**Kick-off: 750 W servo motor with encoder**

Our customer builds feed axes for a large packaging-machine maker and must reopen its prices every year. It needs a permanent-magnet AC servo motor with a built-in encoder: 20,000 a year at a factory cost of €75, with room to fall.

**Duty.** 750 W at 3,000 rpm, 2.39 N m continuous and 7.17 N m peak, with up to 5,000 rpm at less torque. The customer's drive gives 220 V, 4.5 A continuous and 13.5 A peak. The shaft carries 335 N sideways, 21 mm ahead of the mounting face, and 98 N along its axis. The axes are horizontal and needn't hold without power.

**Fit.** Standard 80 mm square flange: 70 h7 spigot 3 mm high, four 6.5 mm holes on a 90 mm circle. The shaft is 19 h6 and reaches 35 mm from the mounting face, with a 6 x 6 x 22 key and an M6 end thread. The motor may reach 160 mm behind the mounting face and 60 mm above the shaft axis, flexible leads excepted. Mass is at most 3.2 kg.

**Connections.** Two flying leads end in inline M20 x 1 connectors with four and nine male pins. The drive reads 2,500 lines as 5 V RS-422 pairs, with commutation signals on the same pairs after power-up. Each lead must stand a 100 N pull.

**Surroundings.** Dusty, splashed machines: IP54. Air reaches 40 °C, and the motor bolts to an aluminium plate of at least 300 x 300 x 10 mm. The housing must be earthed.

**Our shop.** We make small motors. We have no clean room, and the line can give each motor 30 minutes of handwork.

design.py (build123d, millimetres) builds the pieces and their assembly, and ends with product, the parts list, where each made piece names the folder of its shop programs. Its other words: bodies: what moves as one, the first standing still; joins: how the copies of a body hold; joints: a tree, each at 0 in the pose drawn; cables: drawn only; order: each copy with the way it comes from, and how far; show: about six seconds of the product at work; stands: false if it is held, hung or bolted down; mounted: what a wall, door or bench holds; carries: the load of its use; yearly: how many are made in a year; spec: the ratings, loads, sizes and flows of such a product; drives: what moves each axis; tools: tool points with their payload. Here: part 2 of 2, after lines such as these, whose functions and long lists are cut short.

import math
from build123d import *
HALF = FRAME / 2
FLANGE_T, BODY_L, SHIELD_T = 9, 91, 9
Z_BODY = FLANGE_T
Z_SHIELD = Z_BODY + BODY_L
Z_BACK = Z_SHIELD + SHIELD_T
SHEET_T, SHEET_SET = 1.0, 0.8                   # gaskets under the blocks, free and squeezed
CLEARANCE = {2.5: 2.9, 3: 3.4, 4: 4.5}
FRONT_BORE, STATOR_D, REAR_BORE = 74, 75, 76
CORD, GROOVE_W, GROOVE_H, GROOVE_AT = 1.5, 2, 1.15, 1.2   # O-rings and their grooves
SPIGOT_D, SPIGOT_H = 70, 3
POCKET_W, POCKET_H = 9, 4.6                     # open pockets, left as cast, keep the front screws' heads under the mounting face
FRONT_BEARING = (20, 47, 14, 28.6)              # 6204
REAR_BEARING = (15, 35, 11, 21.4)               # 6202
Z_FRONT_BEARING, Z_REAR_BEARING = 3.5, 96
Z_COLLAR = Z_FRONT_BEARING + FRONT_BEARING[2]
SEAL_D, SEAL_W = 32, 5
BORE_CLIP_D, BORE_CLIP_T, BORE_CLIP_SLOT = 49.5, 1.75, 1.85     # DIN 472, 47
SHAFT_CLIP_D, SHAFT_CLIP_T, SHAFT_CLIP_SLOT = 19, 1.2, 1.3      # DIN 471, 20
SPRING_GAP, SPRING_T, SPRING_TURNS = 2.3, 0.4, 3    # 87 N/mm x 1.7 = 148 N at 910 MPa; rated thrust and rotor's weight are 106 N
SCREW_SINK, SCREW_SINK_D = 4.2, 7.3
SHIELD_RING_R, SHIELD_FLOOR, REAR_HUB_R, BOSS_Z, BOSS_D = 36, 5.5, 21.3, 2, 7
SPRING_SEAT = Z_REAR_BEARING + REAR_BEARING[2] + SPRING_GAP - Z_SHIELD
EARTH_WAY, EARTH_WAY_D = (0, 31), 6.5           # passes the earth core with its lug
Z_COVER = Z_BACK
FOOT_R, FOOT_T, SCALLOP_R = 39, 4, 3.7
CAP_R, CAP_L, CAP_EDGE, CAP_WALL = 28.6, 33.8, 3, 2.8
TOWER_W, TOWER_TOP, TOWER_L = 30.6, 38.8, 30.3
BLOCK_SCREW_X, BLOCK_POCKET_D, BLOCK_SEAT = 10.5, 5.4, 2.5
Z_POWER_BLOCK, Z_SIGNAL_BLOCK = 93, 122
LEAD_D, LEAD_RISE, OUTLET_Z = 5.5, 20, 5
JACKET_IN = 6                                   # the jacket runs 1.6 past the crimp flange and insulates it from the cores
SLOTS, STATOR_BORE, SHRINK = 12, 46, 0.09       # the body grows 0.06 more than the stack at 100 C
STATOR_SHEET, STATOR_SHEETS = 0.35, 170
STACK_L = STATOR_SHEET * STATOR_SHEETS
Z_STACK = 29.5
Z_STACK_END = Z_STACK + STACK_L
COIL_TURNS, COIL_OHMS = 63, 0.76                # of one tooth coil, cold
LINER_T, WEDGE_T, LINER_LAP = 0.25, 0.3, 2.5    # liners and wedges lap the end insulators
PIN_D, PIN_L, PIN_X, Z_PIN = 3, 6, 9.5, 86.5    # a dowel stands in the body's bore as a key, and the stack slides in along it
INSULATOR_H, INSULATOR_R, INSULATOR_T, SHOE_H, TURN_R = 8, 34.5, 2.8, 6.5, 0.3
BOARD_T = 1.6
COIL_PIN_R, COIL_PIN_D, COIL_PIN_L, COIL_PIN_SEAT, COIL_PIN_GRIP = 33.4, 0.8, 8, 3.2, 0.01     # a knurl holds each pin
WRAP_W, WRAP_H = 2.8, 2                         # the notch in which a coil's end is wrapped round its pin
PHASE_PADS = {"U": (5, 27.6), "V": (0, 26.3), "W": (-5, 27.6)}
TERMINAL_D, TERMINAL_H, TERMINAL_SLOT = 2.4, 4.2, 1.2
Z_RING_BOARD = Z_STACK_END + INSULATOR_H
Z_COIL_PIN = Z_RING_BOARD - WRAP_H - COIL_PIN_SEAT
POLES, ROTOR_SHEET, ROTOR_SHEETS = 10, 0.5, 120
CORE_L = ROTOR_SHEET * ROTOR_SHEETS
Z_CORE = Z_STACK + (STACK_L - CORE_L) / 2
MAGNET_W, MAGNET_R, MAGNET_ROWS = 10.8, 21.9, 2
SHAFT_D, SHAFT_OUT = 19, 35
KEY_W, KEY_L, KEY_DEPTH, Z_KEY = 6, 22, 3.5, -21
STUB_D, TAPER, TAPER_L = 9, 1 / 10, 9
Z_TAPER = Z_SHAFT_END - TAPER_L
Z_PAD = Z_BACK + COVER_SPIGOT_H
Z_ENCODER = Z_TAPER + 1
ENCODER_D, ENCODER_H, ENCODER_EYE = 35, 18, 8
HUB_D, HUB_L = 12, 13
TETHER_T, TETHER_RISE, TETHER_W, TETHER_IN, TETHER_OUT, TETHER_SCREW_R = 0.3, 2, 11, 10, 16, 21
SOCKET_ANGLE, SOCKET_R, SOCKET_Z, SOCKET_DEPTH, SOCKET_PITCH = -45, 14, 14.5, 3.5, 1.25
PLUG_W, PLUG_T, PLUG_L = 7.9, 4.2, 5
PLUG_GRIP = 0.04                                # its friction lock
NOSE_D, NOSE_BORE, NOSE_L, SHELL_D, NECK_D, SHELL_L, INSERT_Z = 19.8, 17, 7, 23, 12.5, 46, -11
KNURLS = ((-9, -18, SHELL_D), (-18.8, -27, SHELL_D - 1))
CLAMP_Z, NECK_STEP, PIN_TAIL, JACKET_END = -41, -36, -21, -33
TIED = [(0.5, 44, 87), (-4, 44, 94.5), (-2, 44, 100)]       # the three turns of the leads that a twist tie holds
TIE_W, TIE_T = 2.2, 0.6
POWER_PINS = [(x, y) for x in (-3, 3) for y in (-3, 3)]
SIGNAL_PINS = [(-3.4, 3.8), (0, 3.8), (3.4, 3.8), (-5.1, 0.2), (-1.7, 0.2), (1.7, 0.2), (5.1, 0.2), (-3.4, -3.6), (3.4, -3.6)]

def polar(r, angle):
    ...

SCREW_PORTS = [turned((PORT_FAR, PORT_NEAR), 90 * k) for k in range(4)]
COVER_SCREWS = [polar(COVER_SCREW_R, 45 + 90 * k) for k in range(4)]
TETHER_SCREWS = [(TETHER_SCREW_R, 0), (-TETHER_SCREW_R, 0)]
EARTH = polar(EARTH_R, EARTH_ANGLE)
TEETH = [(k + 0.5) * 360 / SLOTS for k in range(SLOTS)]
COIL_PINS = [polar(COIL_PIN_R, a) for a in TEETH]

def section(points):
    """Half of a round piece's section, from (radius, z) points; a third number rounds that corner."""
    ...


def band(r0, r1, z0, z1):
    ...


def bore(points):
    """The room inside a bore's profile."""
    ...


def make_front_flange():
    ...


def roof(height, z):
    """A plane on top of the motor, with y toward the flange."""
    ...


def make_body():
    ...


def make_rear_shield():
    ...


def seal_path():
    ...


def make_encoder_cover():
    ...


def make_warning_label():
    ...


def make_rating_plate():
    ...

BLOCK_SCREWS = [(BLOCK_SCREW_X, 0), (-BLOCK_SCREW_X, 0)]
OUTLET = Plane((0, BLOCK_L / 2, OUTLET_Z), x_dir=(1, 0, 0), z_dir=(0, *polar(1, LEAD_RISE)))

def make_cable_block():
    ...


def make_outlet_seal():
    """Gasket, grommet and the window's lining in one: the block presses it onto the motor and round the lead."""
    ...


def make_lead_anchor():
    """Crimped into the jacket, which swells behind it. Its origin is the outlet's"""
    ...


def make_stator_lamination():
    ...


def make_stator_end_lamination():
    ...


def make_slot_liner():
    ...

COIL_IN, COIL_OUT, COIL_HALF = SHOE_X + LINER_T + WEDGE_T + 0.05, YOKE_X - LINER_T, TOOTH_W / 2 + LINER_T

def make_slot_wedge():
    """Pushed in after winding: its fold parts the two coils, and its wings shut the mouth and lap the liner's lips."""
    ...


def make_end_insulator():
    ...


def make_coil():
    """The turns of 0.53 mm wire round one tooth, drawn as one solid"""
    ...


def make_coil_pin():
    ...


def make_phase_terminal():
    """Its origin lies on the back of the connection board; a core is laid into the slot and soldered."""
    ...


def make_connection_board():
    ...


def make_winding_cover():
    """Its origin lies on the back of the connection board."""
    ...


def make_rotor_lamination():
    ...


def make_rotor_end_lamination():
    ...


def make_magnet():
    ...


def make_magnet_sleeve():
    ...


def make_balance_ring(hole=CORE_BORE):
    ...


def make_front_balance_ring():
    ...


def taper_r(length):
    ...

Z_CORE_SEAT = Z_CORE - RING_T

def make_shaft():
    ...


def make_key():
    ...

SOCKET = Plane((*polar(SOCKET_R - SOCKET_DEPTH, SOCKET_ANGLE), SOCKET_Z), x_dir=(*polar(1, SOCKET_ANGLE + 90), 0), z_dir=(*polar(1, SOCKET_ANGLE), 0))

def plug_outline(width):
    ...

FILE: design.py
def make_encoder_case():
    """Shut round its bearings, disc, optics and board; the socket opens in a flat at the rear."""
    with BuildPart() as case:
        shoulder = Z_TAPER + HUB_L + 0.1 - Z_ENCODER
        revolve(section([(HUB_D / 2 + 0.05, 0), (ENCODER_D / 2, 0, 0.5), (ENCODER_D / 2, ENCODER_H, 1), (ENCODER_EYE / 2, ENCODER_H), (ENCODER_EYE / 2, shoulder), (HUB_D / 2 + 0.05, shoulder)]), Axis.Z)
        with BuildSketch():
            with PolarLocations((TETHER_IN + TETHER_OUT) / 2, 2, 90):
                Circle(2.5)
        extrude(amount=Z_PAD + TETHER_RISE + TETHER_T - Z_ENCODER)
        with BuildSketch(SOCKET.offset(SOCKET_DEPTH)):
            Rectangle(ENCODER_D, 2 * (ENCODER_H - SOCKET_Z))
        extrude(amount=PLUG_L, mode=Mode.SUBTRACT)
        with BuildSketch(SOCKET):
            add(plug_outline(PLUG_W))
        extrude(amount=SOCKET_DEPTH, mode=Mode.SUBTRACT)
    return case.part


def make_encoder_hub():
    """The encoder's hollow shaft: a centre screw draws it onto the taper."""
    deep = TAPER_L + 1
    with BuildPart() as hub:
        revolve(section([(taper_r(0) + 0.3, 0), (HUB_D / 2, 0), (HUB_D / 2, HUB_L), (CLEARANCE[4] / 2, HUB_L), (CLEARANCE[4] / 2, deep), (taper_r(deep), deep), (taper_r(0.3), 0.3)]), Axis.Z)
    return hub.part


def make_encoder_tether():
    """Comes fixed to the case. Its slots trim the commutation zero."""
    heel, toe = TETHER_SCREW_R - 3.3, TETHER_SCREW_R + 3.5
    leg = [(TETHER_IN + 1, TETHER_RISE), (TETHER_OUT + 0.2, TETHER_RISE), (heel, 0), (toe, 0)]
    with BuildPart() as tether:
        extrude(section([*leg, *((r + 0.2 * (r < toe), z + TETHER_T) for r, z in leg[::-1])]), TETHER_W / 2, both=True)
        mirror(about=Plane.YZ)
        revolve(band(TETHER_IN, TETHER_OUT, TETHER_RISE, TETHER_RISE + TETHER_T), Axis.Z)
        with BuildSketch():
            with Locations(TETHER_SCREWS):
                SlotCenterToCenter(3, CLEARANCE[3], rotation=90)
        extrude(amount=TETHER_T, mode=Mode.SUBTRACT)
    return tether.part


PLUG_WAYS = [((2 - k // 2) * SOCKET_PITCH, (k % 2 - 0.5) * SOCKET_PITCH) for k in range(10)]


def make_encoder_plug():
    with BuildPart() as plug:
        extrude(plug_outline(PLUG_W + PLUG_GRIP), PLUG_L)
        chamfer(plug.edges().group_by(Axis.Z)[0], 0.3)
        with Locations([(x, y, PLUG_L) for x, y in PLUG_WAYS]):
            Box(1, 1, 3, mode=Mode.SUBTRACT)
    return plug.part


# Standard parts

def make_cap_screw(size, length):
    head, key = {2.5: (4.5, 2), 3: (5.5, 2.5), 4: (7, 3)}[size]
    with BuildPart() as screw:
        revolve(section([(0, -length), (size * 0.39, -length), (size / 2, size * 0.12 - length), (size / 2, 0), (head / 2, 0), (head / 2, size * 0.9), (head / 2 - size * 0.09, size), (0, size)]), Axis.Z)
        with BuildSketch(Plane.XY.offset(size)):
            RegularPolygon(key / 2, 6, major_radius=False)
        extrude(amount=-size * 0.55, mode=Mode.SUBTRACT)
    return screw.part


def make_pan_screw(size, length, head, height, point):
    with BuildPart() as screw:
        revolve(section([(0, -length), (point[0], -length), (size / 2, point[1] - length), (size / 2, 0), (head / 2, 0), (head / 2, height * 0.5), (head * 0.3, height), (0, height)]), Axis.Z)
        with Locations((0, 0, height)):
            with PolarLocations(0, 2, 0, 180):
                Box(head / 2, size / 4, height * 1.1, mode=Mode.SUBTRACT)
    return screw.part


def make_stator_pin():
    with BuildPart() as pin:
        revolve(band(0, PIN_D / 2, 0, PIN_L), Axis.Z)
        chamfer(pin.edges().filter_by(GeomType.CIRCLE), 0.3)
    return pin.part


def make_inner_ring(bearing):
    with BuildPart() as ring:
        revolve(band(bearing[0] / 2, bearing[3] / 2, 0, bearing[2]), Axis.Z)
        chamfer(ring.edges().filter_by(GeomType.CIRCLE).group_by(SortBy.RADIUS)[0], 0.5)
    return ring.part


def make_outer_ring(bearing):
    """Drawn in one with its balls and seals"""
    d, outside, width, inner = bearing
    land = (outside - (inner - d)) / 2
    with BuildPart() as ring:
        revolve(section([(inner / 2 + 0.05, 0.3), (land, 0.3), (land, 0), (outside / 2, 0), (outside / 2, width), (land, width), (land, width - 0.3), (inner / 2 + 0.05, width - 0.3)]), Axis.Z)
        chamfer(ring.edges().filter_by(GeomType.CIRCLE).group_by(SortBy.RADIUS)[-1], 0.5)
    return ring.part


def make_circlip(groove, width, thickness, gap):
    """Seated on its groove's floor; a negative width reaches inward."""
    r = groove / 2
    with BuildPart() as clip:
        with BuildSketch():
            radii = sorted((r, r + width))
            Circle(radii[1])
            Circle(radii[0], mode=Mode.SUBTRACT)
            eyes = [polar(r + math.copysign(2.2 if width > 0 else 3.6, width), 90 + side * gap) for side in (-1, 1)]
            with Locations(eyes):
                Circle(2)
                Circle(1, mode=Mode.SUBTRACT)
            Rectangle(2 * abs(eyes[0][0]) - 3.4, HALF, align=(Align.CENTER, Align.MIN), mode=Mode.SUBTRACT)
        extrude(amount=thickness)
    return clip.part


def make_shaft_seal():
    shaft, outside = FRONT_BEARING[0] / 2, SEAL_D / 2
    with BuildPart() as seal:
        revolve(section([(shaft + 0.3, 0), (outside, 0), (outside, SEAL_W - 0.5), (outside - 0.3, SEAL_W), (outside - 1.4, SEAL_W), (outside - 1.4, 1.3), (shaft + 1.9, 1.3),
                         (shaft + 2.2, 4.2), (shaft + 0.7, 4.4), (shaft - 0.2, 3.4), (shaft + 0.8, 1.3)]), Axis.Z)
    return seal.part


def make_lead_tie():
    turns = [(x, z) for x, _, z in TIED[::-1]]
    with BuildPart() as tie:
        with BuildSketch(mode=Mode.PRIVATE) as bundle:
            Polygon(*turns, align=None)
            offset(amount=LEAD_D / 2)
        with BuildSketch(Plane.XZ):
            offset(bundle.sketch, TIE_T)
            with Locations(turns[0]):
                Rectangle(LEAD_D / 2 + 6, 2 * TIE_T, rotation=20, align=(Align.MIN, Align.CENTER))     # its twisted ends
            add(bundle.sketch, mode=Mode.SUBTRACT)
        extrude(amount=TIE_W / 2, both=True)
    return tie.part


def make_o_ring(bore_d):
    with BuildPart() as ring:
        Torus((bore_d + CORD) / 2, CORD / 2)
    return ring.part


def make_cover_ring():
    """A round O-ring, in the shape of its groove."""
    path = seal_path().wire()
    with BuildPart() as ring:
        with BuildSketch(Plane(path @ 0, z_dir=path % 0)):
            Circle(CORD / 2)
        sweep(path=path)
    return ring.part


def make_wave_spring():
    """Three waves, drawn 0.2 into the bearing's outer ring, which they press. The nested turns are one solid"""
    nest, outside = SPRING_TURNS * SPRING_T, REAR_BEARING[1] / 2 - 0.3
    rise = SPRING_GAP + 0.2 - nest
    rims = [Edge.make_spline([(*polar(r, a), -nest - rise * (1 - math.cos(math.radians(3 * a))) / 2) for a in range(0, 360, 10)], periodic=True) for r in (outside - 2.8, outside)]
    with BuildPart() as spring:
        add(Solid.extrude(Face.make_surface_from_curves(*rims), (0, 0, nest)))
    return spring.part


LUG_T, LUG_BARREL, WASHER_T = 0.8, (5, 9.5), 0.4


def make_earth_washer():
    with BuildPart() as washer:
        with BuildSketch():
            Circle(3)
            Circle(1.6, mode=Mode.SUBTRACT)
            with PolarLocations(3, 9):
                Rectangle(1.4, 0.4, mode=Mode.SUBTRACT)
        extrude(amount=WASHER_T)
    return washer.part


def make_earth_lug():
    with BuildPart() as lug:
        with BuildSketch():
            Circle(2.8)
            Rectangle(LUG_BARREL[0] + 1, 2.6, align=(Align.MIN, Align.CENTER))
            Circle(1.6, mode=Mode.SUBTRACT)
        extrude(amount=LUG_T)
        with BuildSketch(Plane.YZ.offset(LUG_BARREL[0])):
            with Locations((0, 1.5)):
                Circle(1.6)
                Circle(0.9, mode=Mode.SUBTRACT)
        extrude(amount=LUG_BARREL[1] - LUG_BARREL[0])
    return lug.part


def knurl(z0, z1, d, teeth=32, rows=8, depth=0.2):
    """A band of diamonds."""
    node = lambda i, j, r: Vector(*polar(r, i * 180 / teeth), z0 + (z1 - z0) * j / rows)
    root, facets = d / 2 - depth, []
    for j in range(rows + 1):
        for i in range(1 - j % 2, 2 * teeth, 2):
            corners = [(i + a, j + b) for a, b in ((-1, 0), (0, -1), (1, 0), (0, 1)) if 0 <= j + b <= rows]
            base = [node(a, b, root) for a, b in corners]
            facets += [base] if len(base) == 3 else [(a, b, node(i, j, d / 2)) for a, b in zip(base, base[1:] + base[:1])]
    facets += [[node(i, j, root) for i in range(0, 2 * teeth, 2)] for j in (0, rows)]
    return Solid(Shell([Face(Wire.make_polygon(f)) for f in facets])).fix()


def make_connector_shell():
    nose, core, neck = NOSE_D / 2, SHELL_D / 2 - 1.1, NECK_D / 2
    crests = [p for k in range(5) for p in ((nose - 0.5, -0.4 - k), (nose, -0.9 - k))]
    with BuildPart() as shell:
        revolve(section([(0, 0), (nose - 0.6, 0), *crests, (nose - 0.5, -5.4), (nose - 0.5, -NOSE_L), (SHELL_D / 2 - 0.6, -NOSE_L), (SHELL_D / 2 - 0.1, -NOSE_L - 0.5), (SHELL_D / 2 - 0.1, -8.6),
                         (core, -8.8), (core, KNURLS[1][1] - 0.5), (core - 1, -29.5), (neck + 1, -32), (neck + 0.5, -32.5), (neck + 0.5, NECK_STEP + 0.5), (neck, NECK_STEP),
                         (neck, -SHELL_L + 0.8), (neck - 0.8, -SHELL_L), (0, -SHELL_L)]), Axis.Z)
        for z0, z1, d in KNURLS:
            add(knurl(z0, z1, d))
        with BuildSketch(Plane.XY.offset(CLAMP_Z - 2.75)):      # gland nut and its rubber bush, drawn in one with the shell
            Circle(neck + 0.8)
            RegularPolygon(neck + 0.25, 6, major_radius=False, mode=Mode.INTERSECT)
        extrude(amount=5.5)
        revolve(bore([(NOSE_BORE / 2, 0), (NOSE_BORE / 2, INSERT_Z - 6), (NOSE_BORE / 2 - 0.5, INSERT_Z - 6), (NOSE_BORE / 2 - 0.5, -28), (LEAD_D / 2 + 1, JACKET_END), (LEAD_D / 2, -36), (LEAD_D / 2, -SHELL_L)]), Axis.Z, mode=Mode.SUBTRACT)
        with BuildSketch(Plane.XY.offset(-0.3)):    # key
            with Locations((0, -NOSE_BORE / 2 + 0.6)):
                Circle(1.3)
        extrude(amount=INSERT_Z + 0.3)
    return shell.part


def make_connector_insert(pins, d):
    with BuildPart() as insert:
        with BuildSketch(Plane.XY.offset(INSERT_Z)):
            Circle(NOSE_BORE / 2)
            with Locations(pins):
                Circle(d / 2, mode=Mode.SUBTRACT)
        extrude(amount=-6)
        with BuildSketch(Plane.XY.offset(-0.8)):
            Circle(NOSE_BORE / 2)
            Circle(NOSE_BORE / 2 - 0.3, mode=Mode.SUBTRACT)
            with Locations((0, -NOSE_BORE / 2)):
                Rectangle(3, 3, mode=Mode.SUBTRACT)
        extrude(amount=INSERT_Z + 0.8)
    return insert.part


def make_connector_pin(d, tip):
    with BuildPart() as pin:
        revolve(band(0, d / 2, PIN_TAIL, tip), Axis.Z)
        fillet(pin.edges().sort_by(Axis.Z)[-1], d * 0.45)
        revolve(band(0, d * 0.8, INSERT_Z, INSERT_Z + 0.6), Axis.Z)     # its collar
    return pin.part


# Places

MOTOR = Location((0, Z_BACK, HALF), (90, 0, 0))


def at(z, x=0, y=0, turn=0, flip=False):
    return MOTOR * Location((x, y, z), (0, 0, turn)) * Rot(0, 180 * flip, 0)


def aimed(mouth, heading, pitch, roll):
    return Pos(mouth) * Rot(0, 0, heading) * Rot(90 - pitch, 0, 0) * Rot(0, 0, roll)


POWER_BLOCK = MOTOR * roof(HALF + SHEET_SET, Z_POWER_BLOCK).location
SIGNAL_BLOCK = MOTOR * roof(TOWER_TOP + SHEET_SET, Z_SIGNAL_BLOCK).location
POWER_END = aimed((24, 33.5, 125.5), -25, 26, 48)
SIGNAL_END = aimed((61, 2.5, 81.5), 13, -9, -12)
EARTH_SEAT = at(Z_PAD, *EARTH, turn=math.degrees(math.atan2(EARTH_WAY[1] - EARTH[1], EARTH_WAY[0] - EARTH[0])))
EARTH_LUG = EARTH_SEAT * Pos(0, 0, WASHER_T)    # one serrated washer bites into casting and lug, the other locks the screw
ENCODER_PLUG = at(Z_ENCODER) * SOCKET.location

if __name__ == "__main__":
    stator_sheet, rotor_sheet, insulator, liner, coil = make_stator_lamination(), make_rotor_lamination(), make_end_insulator(), make_slot_liner(), make_coil()
    wedge, coil_pin, terminal, anchor, earth_washer = make_slot_wedge(), make_coil_pin(), make_phase_terminal(), make_lead_anchor(), make_earth_washer()
    magnet, block, outlet_seal, shell = make_magnet(), make_cable_block(), make_outlet_seal(), make_connector_shell()
    frame_screw, cover_screw, block_screw, tether_screw = make_cap_screw(4, 16), make_cap_screw(3, 8), make_cap_screw(2.5, 8), make_cap_screw(3, 6)
    power_pin, signal_pin = make_connector_pin(2.5, -2.5), make_connector_pin(1.5, -1.5)
    assembly = Compound(children=[
        at(Z_BODY) * make_body(),  # Body-1
        at(0) * make_front_flange(),  # Front flange-1
        at(Z_SHIELD) * make_rear_shield(),  # Rear shield-1
        at(Z_COVER) * make_encoder_cover(),  # Encoder cover-1
        at(Z_COVER + GROOVE_H / 2) * make_cover_ring(),  # Cover O-ring-1
        at(Z_COVER + CAP_L) * make_warning_label(),  # Warning label-1
        at(Z_BODY + BODY_L / 2, HALF) * Rot(0, 90, 0) * make_rating_plate(),  # Rating plate-1
        *[place * block for place in (POWER_BLOCK, SIGNAL_BLOCK)],  # Cable block
        *[place * outlet_seal for place in (POWER_BLOCK, SIGNAL_BLOCK)],  # Outlet seal
        *[place * OUTLET.location * anchor for place in (POWER_BLOCK, SIGNAL_BLOCK)],  # Lead anchor
        Pos(0, TIED[0][1]) * make_lead_tie(),  # Lead tie-1
        *[place * Pos(x, y, BLOCK_SEAT) * block_screw for place in (POWER_BLOCK, SIGNAL_BLOCK) for x, y in BLOCK_SCREWS],  # Block screw
        *[at(POCKET_H, x, y, flip=True) * frame_screw for x, y in SCREW_PORTS],  # Frame screw
        *[at(Z_BACK - SCREW_SINK, x, y) * frame_screw for x, y in SCREW_PORTS],  # Frame screw
        *[at(Z_COVER + FOOT_T, x, y) * cover_screw for x, y in COVER_SCREWS],  # Cover screw
        at(Z_BODY + GROOVE_AT + GROOVE_W / 2) * make_o_ring(FRONT_BORE - 2 * GROOVE_H - 0.2),  # Front O-ring-1
        at(Z_SHIELD - GROOVE_AT - GROOVE_W / 2) * make_o_ring(REAR_BORE - 2 * GROOVE_H - 0.2),  # Rear O-ring-1
        at(-SPIGOT_H) * make_shaft_seal(),  # Shaft seal-1
        at(Z_FRONT_BEARING) * make_outer_ring(FRONT_BEARING),  # Front bearing outer-1
        at(Z_FRONT_BEARING) * make_inner_ring(FRONT_BEARING),  # Front bearing inner-1
        at(Z_REAR_BEARING) * make_outer_ring(REAR_BEARING),  # Rear bearing outer-1
        at(Z_REAR_BEARING) * make_inner_ring(REAR_BEARING),  # Rear bearing inner-1
        at(Z_COLLAR) * make_circlip(BORE_CLIP_D, -4.4, BORE_CLIP_T, 16),  # Bore circlip-1
        at(Z_FRONT_BEARING - SHAFT_CLIP_T) * make_circlip(SHAFT_CLIP_D, 2.6, SHAFT_CLIP_T, 15),  # Shaft circlip-1
        at(Z_SHIELD + SPRING_SEAT) * make_wave_spring(),  # Wave spring-1
        *[at(Z_STACK + k * STATOR_SHEET) * stator_sheet for k in range(STATOR_SHEETS - 1)],  # Stator lamination
        at(Z_STACK_END - STATOR_SHEET) * make_stator_end_lamination(),  # Stator end lamination-1
        MOTOR * roof(HALF - PIN_L, Z_PIN).location * Pos(PIN_X, 0) * make_stator_pin(),  # Stator pin-1
        *[at(Z_STACK - LINER_LAP, turn=k * 360 / SLOTS) * liner for k in range(SLOTS)],  # Slot liner
        *[place * insulator for place in (at(Z_STACK, flip=True), at(Z_STACK_END))],  # End insulator
        *[at(Z_STACK + STACK_L / 2, turn=a) * coil for a in TEETH],  # Coil
        *[at(Z_STACK - LINER_LAP, turn=k * 360 / SLOTS) * wedge for k in range(SLOTS)],  # Slot wedge
        *[at(Z_COIL_PIN, x, y) * coil_pin for x, y in COIL_PINS],  # Coil pin
        at(Z_RING_BOARD) * make_connection_board(),  # Connection board-1
        *[at(Z_RING_BOARD + BOARD_T, x, y, turn=math.degrees(math.atan2(x, HALF - y))) * terminal for x, y in PHASE_PADS.values()],  # Phase terminal
        at(Z_RING_BOARD + BOARD_T) * make_winding_cover(),  # Winding cover-1
        EARTH_LUG * make_earth_lug(),  # Earth lug-1
        *[place * earth_washer for place in (EARTH_SEAT, EARTH_LUG * Pos(0, 0, LUG_T))],  # Earth washer
        EARTH_LUG * Pos(0, 0, LUG_T + WASHER_T) * make_pan_screw(3, 8, 5.6, 2.4, (1.15, 0.36)),  # Earth screw-1
        at(0) * make_shaft(),  # Shaft-1
        MOTOR * roof(SHAFT_D / 2 - KEY_DEPTH, Z_KEY).location * make_key(),  # Key-1
        at(Z_CORE_SEAT) * make_front_balance_ring(),  # Front balance ring-1
        at(Z_CORE + CORE_L) * make_balance_ring(),  # Balance ring-1
        *[at(Z_CORE + k * ROTOR_SHEET) * rotor_sheet for k in range(ROTOR_SHEETS - 1)],  # Rotor lamination
        at(Z_CORE + CORE_L - ROTOR_SHEET) * make_rotor_end_lamination(),  # Rotor end lamination-1
        *[at(Z_CORE + row * CORE_L / MAGNET_ROWS, turn=k * 360 / POLES) * magnet for row in range(MAGNET_ROWS) for k in range(POLES)],  # Magnet
        at(Z_CORE_SEAT + 0.5) * make_magnet_sleeve(),  # Magnet sleeve-1
        at(Z_ENCODER) * make_encoder_case(),  # Encoder case-1
        at(Z_TAPER) * make_encoder_hub(),  # Encoder hub-1
        at(Z_PAD) * make_encoder_tether(),  # Encoder tether-1
        at(Z_TAPER + HUB_L) * make_cap_screw(4, 10),  # Hub screw-1
        *[at(Z_PAD + TETHER_T, x, y) * tether_screw for x, y in TETHER_SCREWS],  # Tether screw
        ENCODER_PLUG * make_encoder_plug(),  # Encoder plug-1
        POWER_END * shell,  # Power connector shell-1
        POWER_END * make_connector_insert(POWER_PINS, 2.5),  # Power connector insert-1
        *[POWER_END * Pos(x, y) * power_pin for x, y in POWER_PINS],  # Power connector pin
        SIGNAL_END * shell,  # Feedback connector shell-1
        SIGNAL_END * make_connector_insert(SIGNAL_PINS, 1.5),  # Feedback connector insert-1
        *[SIGNAL_END * Pos(x, y) * signal_pin for x, y in SIGNAL_PINS],  # Feedback connector pin
    ])


def copies(name, count, first=1):
    return [f"{name}-{k}" for k in range(first, first + count)]


def made(folder, material, finish):
    return {"folder": folder, "material": material, "finish": finish}


def bought(name, material, finish, grams, **more):
    return {"bought": name, "material": material, "finish": finish, "grams": grams, **more}


BLACK, NYLON = "#17181a paint", "PA6-GF30 V0"
SEALED = "sealed inline connector M20 x 1, IP54 or better when mated, gland nut for a 5.5 mm jacket"
POWER_CONNECTOR, SIGNAL_CONNECTOR = f"{SEALED}, 4 male pins, 250 V 15 A", f"{SEALED}, 9 male pins, 250 V 5 A"
ENCODER = "enclosed hollow-shaft optical encoder 35 x 18 with bearings and tether, 9 mm 1:10 taper, 2500 lines, 10-pole UVW, wire-saving RS-422, 5 V 0.15 A, 100 C"
pieces = {
    "Body": made("body", "aluminium 6063-T6", BLACK),
    "Front flange": made("front_flange", "aluminium A380", BLACK),
    "Rear shield": made("rear_shield", "aluminium A380", BLACK),
    "Encoder cover": made("encoder_cover", "aluminium A380", BLACK),
    "Warning label": made("warning_label", "PET", "white plastic"),
    "Rating plate": made("rating_plate", "PET", "light grey plastic"),
    "Cable block": made("cable_block", NYLON, "#26272a plastic"),
    "Outlet seal": made("outlet_seal", "rubber NBR", "black rubber"),
    "Stator lamination": made("stator_lamination", "electrical steel M270-35A", "steel"),
    "Stator end lamination": made("stator_end_lamination", "electrical steel M270-35A", "steel"),
    "End insulator": made("end_insulator", NYLON, "black plastic"),
    "Connection board": made("connection_board", "FR4", "green plastic"),
    "Winding cover": made("winding_cover", NYLON, "#e6e0cc plastic"),
    "Shaft": made("shaft", "steel C45", "steel"),
    "Balance ring": made("balance_ring", "aluminium 6061-T6", "aluminium"),
    "Front balance ring": made("front_balance_ring", "aluminium 6061-T6", "aluminium"),
    "Rotor lamination": made("rotor_lamination", "electrical steel M400-50A", "steel"),
    "Rotor end lamination": made("rotor_end_lamination", "electrical steel M400-50A", "steel"),
    "Magnet sleeve": made("magnet_sleeve", "stainless steel 304", "stainless steel"),
    # Every machine screw but the earth screw goes in with medium thread locker.
    "Frame screw": {"bought": "ISO4762 M4x16", "finish": "nickel"},
    "Cover screw": {"bought": "ISO4762 M3x8", "finish": "nickel"},
    "Block screw": {"bought": "ISO4762 M2.5x8", "finish": "nickel"},
    "Tether screw": {"bought": "ISO4762 M3x6"},
    "Hub screw": {"bought": "ISO4762 M4x10"},
    "Stator pin": {"bought": "ISO2338 3x6"},
    "Earth screw": {"bought": "ISO7045 M3x8"},
    "Front O-ring": {"bought": "ORING 71.5x1.5", "material": "rubber NBR"},
    "Rear O-ring": {"bought": "ORING 73.5x1.5", "material": "rubber NBR"},
    "Cover O-ring": bought("O-ring 61.5 x 1.5, NBR, laid into a shaped groove", "rubber NBR", "black rubber", 0.4),
    "Front bearing outer": {"bought": "BEARING 6204"},
    "Front bearing inner": {"bought": "BEARING 6204"},
    "Rear bearing outer": {"bought": "BEARING 6202"},
    "Rear bearing inner": {"bought": "BEARING 6202"},
    "Shaft seal": bought("radial shaft seal 20 x 32 x 5, NBR", "rubber NBR", "black rubber", 4),
    "Bore circlip": bought("retaining ring for bores DIN 472 47 x 1.75", "spring steel", "blackened steel", 7.5, flexible=True),
    "Shaft circlip": bought("retaining ring for shafts DIN 471 20 x 1.2", "spring steel", "blackened steel", 1.3, flexible=True),
    "Wave spring": bought("nested wave spring for a 6202 bearing, 34.4 x 28.8, 3 turns of 0.4, 3 waves, free height 4, 148 N at 2.3", "spring steel", "blackened steel", 2.6, flexible=True),
    "Key": bought("parallel key DIN 6885 A 6 x 6 x 22", "steel C45", "steel", 5.8),
    "Magnet": bought("neodymium loaf magnet N38SH 30 x 10.8 x 3, nickel plated", "neodymium", "nickel", 6.7),
    "Slot liner": bought("folded slot liner, aramid paper 0.25 mm, class H", "card", "#e8dcae plastic", 0.4, flexible=True),
    "Slot wedge": bought("folded slot wedge with phase separator, aramid paper 0.3 mm, class H", "card", "#e8dcae plastic", 0.4, flexible=True),
    "Coil": bought(f"enamelled copper winding wire 0.53 mm, class F, {COIL_TURNS} turns, {COIL_OHMS} ohm", "copper", "copper", 19.1),
    "Coil pin": bought("pointed bobbin terminal pin 0.8 x 8, knurled, tinned", "phosphor bronze", "tin", 0.04),
    "Phase terminal": bought("slotted solder terminal 2.4 x 4.2 for a 1.6 hole, tinned, 15 A", "brass C360", "tin", 0.15),
    "Lead anchor": bought("strain-relief crimp flange 11.5 x 6.5 for a 5.5 mm jacket, holds 150 N", "brass C260", "tin", 0.7),
    "Lead tie": bought("twist tie 100 mm", "PVC", "white plastic", 0.3, flexible=True),    # coated steel wire
    "Earth lug": bought("crimp ring terminal M3 for 0.75 mm2, tinned", "copper", "tin", 0.4),
    "Earth washer": bought("serrated lock washer DIN 6798 A 3.2", "spring steel", "zinc steel", 0.05),
    "Encoder case": bought(ENCODER, "aluminium 6061-T6", "black plastic", 45),
    "Encoder hub": bought(ENCODER, "stainless steel 303", "stainless steel", 9),
    "Encoder tether": bought(ENCODER, "stainless spring steel 301", "stainless steel", 1.6, flexible=True),
    "Encoder plug": bought("keyed plug with crimp contacts, 2 x 5 ways, pitch 1.25, 1 A", "PA6", "white plastic", 0.3),
    "Power connector shell": bought(POWER_CONNECTOR, "zinc", "nickel", 36),
    "Power connector insert": bought(POWER_CONNECTOR, "bakelite", "black plastic", 2),
    "Power connector pin": bought(POWER_CONNECTOR, "brass C360", "#d8c9a0 metal", 0.8),
    "Feedback connector shell": bought(SIGNAL_CONNECTOR, "zinc", "nickel", 36),
    "Feedback connector insert": bought(SIGNAL_CONNECTOR, "bakelite", "black plastic", 2),
    "Feedback connector pin": bought(SIGNAL_CONNECTOR, "brass C360", "#d8c9a0 metal", 0.3),
}

FRONT, REAR, UP, RIGHT = (0, 1, 0), (0, -1, 0), (0, 0, 1), (1, 0, 0)
INTO_BLOCK = list(-OUTLET.z_dir)
STATOR_STACK = [*copies("Stator lamination", STATOR_SHEETS - 1), "Stator end lamination-1"]
ROTOR_STACK = [*copies("Rotor lamination", ROTOR_SHEETS - 1), "Rotor end lamination-1"]
MAGNETS, RINGS = copies("Magnet", POLES * MAGNET_ROWS), ["Front balance ring-1", "Balance ring-1"]
COILS, LINERS, WEDGES, PINS = (copies(name, SLOTS) for name in ("Coil", "Slot liner", "Slot wedge", "Coil pin"))
TERMINALS = copies("Phase terminal", len(PHASE_PADS))
POWER_PARTS = ["Power connector shell-1", "Power connector insert-1", *copies("Power connector pin", len(POWER_PINS))]
SIGNAL_PARTS = ["Feedback connector shell-1", "Feedback connector insert-1", *copies("Feedback connector pin", len(SIGNAL_PINS))]


def spot(place, point, way):
    """A cable's point and heading, given in a piece's own coordinates."""
    p = (place * Pos(*point)).position
    return ["frame", list(p), list(((place * Pos(Vector(point) + Vector(way))).position - p).normalized())]


def cable(d, colour, *spots):
    return {"d": d, "finish": colour if colour == "copper" else f"{colour} rubber", "through": list(spots)}


def lead(block_place, hank, end_place):
    outlet = block_place * OUTLET.location
    return cable(LEAD_D, "#1b1b1d", spot(outlet, (0, 0, -JACKET_IN), (0, 0, 1)), spot(outlet, (0, 0, 0), (0, 0, 1)), *(spot(Location(), p, way) for p, way in hank),
                 spot(end_place, (0, 0, -SHELL_L), (0, 0, 1)), spot(end_place, (0, 0, JACKET_END), (0, 0, 1)))


def in_motor(place, point):
    return (MOTOR.inverse() * place * Pos(*point)).position


def stripped(block_place, x, y, run):
    """Where a core leaves its jacket inside a cable block, and its first corner."""
    return [in_motor(block_place * OUTLET.location, (x, -y, -JACKET_IN - z)) for z in (0, run)]


def core(d, colour, corners, radius):
    """Straight between its corners, which are in motor coordinates, and bent round each."""
    edges = FilletPolyline(*corners, radius=radius).wire().order_edges()
    bends = [(edge, u) for edge in edges if edge.geom_type == GeomType.CIRCLE for u in (0, 0.25, 0.5, 0.75, 1)]
    return cable(d, colour, *(spot(MOTOR, edge @ u, edge % u) for edge, u in [(edges[0], 0), *bends, (edges[-1], 1)]))


def round_way(r, angle, z, turn=-90):
    return spot(MOTOR, (*polar(r, angle), z), (*polar(1, angle + turn), 0))


def power_core(name, *end):
    """Down through the body's roof, and back between two coils through the gap in the connection board."""
    colour, start, knee = POWER_CORES[name]
    return core(CORE_D, colour, [*stripped(POWER_BLOCK, *start), knee, *end], CORE_BEND)


def signal_core(pin):
    """Laid round the encoder's case: this length lets the plug be reached with the cover drawn back."""
    across, layer = (pin - 4) * WIRE_D / 2, (pin % 2 - 0.5) * WIRE_D
    start, corner = stripped(SIGNAL_BLOCK, across, layer, 2.6 + 0.7 * layer)
    r, (x, y) = WRAP_R + across, PLUG_WAYS[pin]
    turn_in, end = (in_motor(ENCODER_PLUG, (x, y, z)) for z in (PLUG_L + 8.6 + 1.7 * across, PLUG_L - 1.5))
    wrap = [(*polar(r * 1.04, a), corner.Z + (end.Z - corner.Z) * k / len(WRAP_ANGLES)) for k, a in enumerate(WRAP_ANGLES, 1)]
    return core(WIRE_D, SIGNAL_COLOURS[pin], [start, corner, (across, WRAP_R + 1.4 + 0.7 * across, corner.Z), *wrap, turn_in, end], [3, 5 - across, *[r - 5] * len(wrap), 5 + across])


def tail(place, d, colour, pin):
    """From the jacket's end to a pin's solder cup."""
    return cable(d, colour, spot(place, (pin[0] * 0.3, pin[1] * 0.3, JACKET_END), (0, 0, 1)), spot(place, (*pin, PIN_TAIL), (0, 0, 1)))


# Both leads lie in a tied hank on top of the body: points and headings.
POWER_HANK = [(TIED[0], (0, 20, -2)), ((0, 63, 84.5), (0, 20, -2)), ((4.5, 83.5, 85.5), (9, 18, 2)), ((15, 96, 88), (17, 11, 2)), ((35.5, 98, 89.5), (18, -8, -1)),
              ((48, 83.5, 85), (5, -19, -5)), ((43.5, 61.5, 81.5), (-11, -17, -1)), ((30.5, 50.5, 82.5), (-19, -7, 3)), ((9, 54, 88), (-15, 12, 5)), ((1.5, 70, 91), (-1, 20, 3)),
              ((6.5, 93.5, 94), (8, 18, 2)), ((15, 107, 95.5), (13, 15, 2)), ((33, 117, 98.5), (20, 0, 3)), ((50, 106.5, 102), (9, -18, 3)), ((50.5, 88.5, 103), (-7, -19, -1))]
SIGNAL_HANK = [((0.5, 13, 95), (1, 18, 7)), ((0.5, 30.5, 95), (-4, 19, -4)), (TIED[1], (-5, 19, 3)), ((-5, 67.5, 98), (4, 20, 2)), ((3, 86, 101.5), (12, 16, 4)),
               ((18.5, 96, 106), (19, 3, 5)), ((36, 94.5, 106), (18, -4, -7)), ((48.5, 86.5, 95.5), (7, -14, -12)), ((49.5, 70, 87.5), (-4, -19, -5)), ((42, 50.5, 86), (-10, -17, 1)),
               ((21.5, 30, 92), (-18, -6, 6)), ((7, 32, 97), (-16, 10, 6)), (TIED[2], (-4, 19, 3)), ((5.5, 69, 104.5), (12, 15, 3)), ((23, 80, 106.5), (20, 3, -1)),
               ((39, 78, 101), (15, -6, -12)), ((49.5, 66, 92.5), (6, -18, -6))]
CORE_D, WIRE_D, COIL_WIRE = 1.5, 0.9, 0.53      # ETFE cores of 0.75 and 0.14 mm2
CORE_BEND = 4.7                                 # over three diameters
# Each power core: colour; x, y in the jacket and the run to its first corner; its second corner
POWER_CORES = {"U": ("red", (1.1, 0, 3), (1.65, 34, 94.6)), "V": ("white", (0, -1.1, 3.4), (0, 33.5, 92.9)),
               "W": ("blue", (-1.1, 0, 3), (-1.65, 34, 94.6)), "Earth": ("green", (0, 1.1, 4.2), (0, 32.7, 94.4))}
POWER_COLOURS = [colour for colour, _, _ in POWER_CORES.values()]
SIGNAL_COLOURS = ["red", "black", "green", "white", "blue", "brown", "yellow", "orange", "grey"]
WRAP_R, WRAP_ANGLES = 21.8, (55, 25, -5)        # the feedback cores, between encoder and cover
LUG_END = in_motor(EARTH_LUG, (LUG_BARREL[0] + 1, 0, 1.5))

# Rails, all from the servo drive in its cabinet, which also holds the stop circuit:
#   U, V, W: 220 V, 4.5 A rated and 13.5 A peak; power connector pins 1 to 3, 0.75 mm2 cores, phase terminals, connection board, coil pins, six coil pairs in star.
#   Earth: power connector pin 4 and its shell, green core, lug on the rear shield's bare pad; the housing's joint faces are bare too.
#   5 V, 0.15 A: feedback connector pins 1 and 2, encoder plug, encoder.
#   A, B and Z as RS-422 pairs on pins 3 to 8, back to the drive's encoder input, with U, V and W on them after each power-up; screen on pin 9. There is no brake.
# The winding, cold: 37.8 V at 1,000 rpm and 1.5 ohm between lines, 0.63 N m/A. Rated and peak torque hold with the motor hot.
cables = [
    lead(POWER_BLOCK, POWER_HANK, POWER_END),
    lead(SIGNAL_BLOCK, SIGNAL_HANK, SIGNAL_END),
    *[power_core(phase, (*pad, Z_RING_BOARD + BOARD_T + TERMINAL_H - TERMINAL_SLOT / 2)) for phase, pad in PHASE_PADS.items()],
    power_core("Earth", (*EARTH_WAY, Z_SHIELD + SHIELD_FLOOR), (*EARTH_WAY, LUG_END.Z), LUG_END),
    *[signal_core(pin) for pin in range(len(SIGNAL_PINS))],
    *[tail(POWER_END, CORE_D, colour, pin) for colour, pin in zip(POWER_COLOURS, POWER_PINS)],
    cable(CORE_D, POWER_COLOURS[3], spot(POWER_END, (*POWER_PINS[3], PIN_TAIL), (1, 1, -4)), spot(POWER_END, (*polar(NOSE_BORE / 2 - 0.5, 45), PIN_TAIL - 6), (1, 1, -1.5))),    # earths the shell
    *[tail(SIGNAL_END, WIRE_D, colour, pin) for colour, pin in zip(SIGNAL_COLOURS, SIGNAL_PINS)],
    *[cable(COIL_WIRE, "copper", *(spot(at(Z_RING_BOARD - WRAP_H + COIL_WIRE, turn=a), (r, 0, 0), (1, 0, 0)) for r in (COIL_OUT, COIL_PIN_R))) for a in TEETH],    # coil ends
    *[cable(COIL_WIRE, "copper", *(round_way(COIL_OUT - 1, a + side, Z_STACK - INSULATOR_T - 1) for side in (17.5, 12.5))) for a in TEETH[::2]],    # crossovers within the pairs
]

joins = [
    *[[a, b, "press"] for stack in (STATOR_STACK, ROTOR_STACK) for a, b in zip(stack, stack[1:])],     # pegs in pits
    *[[sheet, "Body-1", "press"] for sheet in STATOR_STACK],     # shrunk in as one pack
    *[[piece, "Shaft-1", "press"] for piece in ROTOR_STACK + RINGS],
    *[[magnet, "Magnet sleeve-1", "glue"] for magnet in MAGNETS],       # each is also bonded to the 60 sheets under it, between two nibs
    *[["Magnet sleeve-1", ring, "glue"] for ring in RINGS],
    ["End insulator-1", STATOR_STACK[0], "glue"], ["End insulator-2", STATOR_STACK[-1], "glue"],
    *[[coil, "End insulator-2", "glue"] for coil in COILS],       # wound over both insulators and varnished
    *[[wedge, coil, "glue"] for wedge, coil in zip(WEDGES, COILS)],      # set in the same varnish
    *[[pin, "End insulator-2", "press"] for pin in PINS],
    *[[pin, "Connection board-1", "solder"] for pin in PINS + TERMINALS],
    ["Winding cover-1", "End insulator-2", "glue"], ["Front bearing outer-1", "Front flange-1", "glue"],
    # The k5 journals, the P9 keyway and the seal's oversize are drawn at nominal size
    ["Front bearing inner-1", "Shaft-1", "press"], ["Rear bearing inner-1", "Shaft-1", "press"], ["Key-1", "Shaft-1", "press"],
    ["Shaft seal-1", "Front flange-1", "press"], ["Stator pin-1", "Body-1", "press"], ["Encoder plug-1", "Encoder case-1", "press"],
    *[[screw, wall, "glue"] for screw, wall in zip(copies("Block screw", 4), ["Body-1"] * 2 + ["Encoder cover-1"] * 2)],     # thread locker, which also seals these through holes
    ["Warning label-1", "Encoder cover-1", "glue"], ["Rating plate-1", "Body-1", "glue"],
]


def put(names, way=None, travel=0):
    return {"put": [names] if isinstance(names, str) else names, **({"from": way, "travel": travel} if way else {})}


# Both packs leave their dies locked. Each lead comes as a tested harness, with its seal, anchor, connector, and lug or plug.
order = [
    put("Body-1"), put("Stator pin-1", UP, 8),
    {"group": "stator pack", "steps": [put(STATOR_STACK[0]), *[put(sheet, REAR, 3) for sheet in STATOR_STACK[1:]]]},
    {"group": "pinned insulator", "steps": [put("End insulator-2"), put(PINS, REAR, 10)]},
    {"group": "stator", "steps": [
        put("@stator pack"), put(LINERS, REAR, STACK_L + 6), put("End insulator-1", FRONT, 10), put("@pinned insulator", REAR, 10), {"put": COILS, "in_place": "wound"},
        put(WEDGES, REAR, STACK_L + 16), put("Connection board-1", REAR, 10), put(TERMINALS, REAR, 6)]},
    put("@stator", REAR, BODY_L),
    # The power cores and the lug go down through the window; the phases are soldered into their terminals from the open rear end.
    {"group": "power outlet", "steps": [put("Outlet seal-1"), put("Lead anchor-1", INTO_BLOCK, 8)]},
    put("@power outlet", UP, 12), put(POWER_PARTS, UP, 30), put("Cable block-1", UP, 15), put(copies("Block screw", 2), UP, 18),
    put("Winding cover-1", REAR, 14),
    {"group": "rotor pack", "steps": [put(ROTOR_STACK[0]), *[put(sheet, REAR, 3) for sheet in ROTOR_STACK[1:]]]},
    {"group": "rotor", "steps": [
        put("Shaft-1"), put("Front balance ring-1", REAR, 100), put("@rotor pack", REAR, 100),
        put(MAGNETS[:POLES], REAR, 95), put(MAGNETS[POLES:], REAR, 65), put("Balance ring-1", REAR, 35), put("Magnet sleeve-1", REAR, 100),
        put(["Rear bearing inner-1", "Rear bearing outer-1"], REAR, 27)]},
    {"group": "front end", "steps": [
        put("Front flange-1"), put(["Front bearing outer-1", "Front bearing inner-1"], REAR, 20), put("Bore circlip-1", REAR, 8), put("Front O-ring-1", REAR, 14),
        put("@rotor", REAR, 60), put("Shaft circlip-1", FRONT, 42), put("Shaft seal-1", FRONT, 40)]},
    put("@front end", FRONT, 115),
    put(copies("Frame screw", 4), FRONT, 25),
    # The shield goes on over the earth core, which stands straight back; its lug is then screwed down in plain view.
    {"group": "rear end", "steps": [put("Rear shield-1"), put("Rear O-ring-1", FRONT, 8), put("Wave spring-1", FRONT, 16)]},
    put("@rear end", REAR, 28),
    put(copies("Frame screw", 4, 5), REAR, 25),
    put("Earth washer-1", REAR, 12), put("Earth lug-1", REAR, 12), put("Earth washer-2", REAR, 12), put("Earth screw-1", REAR, 20),
    # Direct current in two phases holds the rotor while the encoder is set to zero and its screws are tightened.
    put(["Encoder case-1", "Encoder hub-1", "Encoder tether-1"], REAR, 14), put("Hub screw-1", REAR, 20), put(copies("Tether screw", 2), REAR, 30),
    # The plug is passed through the tower's window and plugged in with the cover drawn back.
    put("Encoder plug-1", list(ENCODER_PLUG.z_axis.direction), 8),
    {"group": "cover", "steps": [put("Encoder cover-1"), put("Cover O-ring-1", FRONT, 4)]},
    put("@cover", REAR, 30), put(copies("Cover screw", 4), REAR, 42),
    {"group": "feedback outlet", "steps": [put("Outlet seal-2"), put("Lead anchor-2", INTO_BLOCK, 8)]},
    put("@feedback outlet", UP, 12), put(SIGNAL_PARTS, RIGHT, 30), put("Cable block-2", UP, 15), put(copies("Block screw", 2, 3), UP, 18),
    {"put": ["Lead tie-1"], "in_place": "tied"},
    put("Key-1", UP, 10), put("Warning label-1", REAR, 5), put("Rating plate-1", RIGHT, 5),
]

SHAFT_TIP = list(at(-SHAFT_OUT).position)
product = {
    "name": "AC servo motor, 80 mm frame, 750 W, with encoder",
    "yearly": 20000,
    "pieces": pieces,
    "bodies": {"frame": ["Body-1"],
               "rotor": ["Shaft-1", "Key-1", *ROTOR_STACK, *MAGNETS, *RINGS, "Magnet sleeve-1", "Front bearing inner-1", "Rear bearing inner-1",
                         "Shaft circlip-1", "Encoder hub-1", "Hub screw-1"]},
    "joins": joins,
    "joints": [{"name": "shaft", "type": "hinge", "on": "frame", "moves": "rotor", "at": list(at(Z_STACK + STACK_L / 2).position), "axis": FRONT}],
    "drives": [{"joint": "shaft", "by": ["Coil-1", "Magnet-1"], "rated": 2.39, "peak": 7.17, "speed": 18000, "brake": False}],     # the rated 3,000 rpm; 5,000 at less torque
    "tools": [{"on": "Shaft-1", "at": list(at(Z_KEY).position), "payload_kg": 34}],
    "cables": cables,
    "order": order,
    "show": [{"move": {"shaft": 90}, "seconds": 0.8}, {"move": {"shaft": 180}, "seconds": 0.8}, {"move": {"shaft": -180}, "seconds": 1.2},
             {"move": {"shaft": 1080}, "seconds": 2.2, "steady": True}, {"move": {"shaft": 720}, "seconds": 1}],
    "carries": [{"on": ["Shaft-1"], "newtons": 335}],
    "stands": False,
    "mounted": ["Front flange-1"],
    "spec": {"grams": 2800,
             "volts": 220, "watts": 750, "ip": 54,      # with both connectors mated
             "mates": [["Front flange-1", "PCD 90"], ["Shaft-1", "M6"]],
             "loads": [{"joint": "shaft", "newton_metres": 7.17}, {"on": "Shaft-1", "newtons": 98, "way": REAR, "at": SHAFT_TIP},
                       {"on": "Lead anchor-1", "newtons": 100, "way": list(OUTLET.z_dir)}]},     # the pull test of a mains lead
}
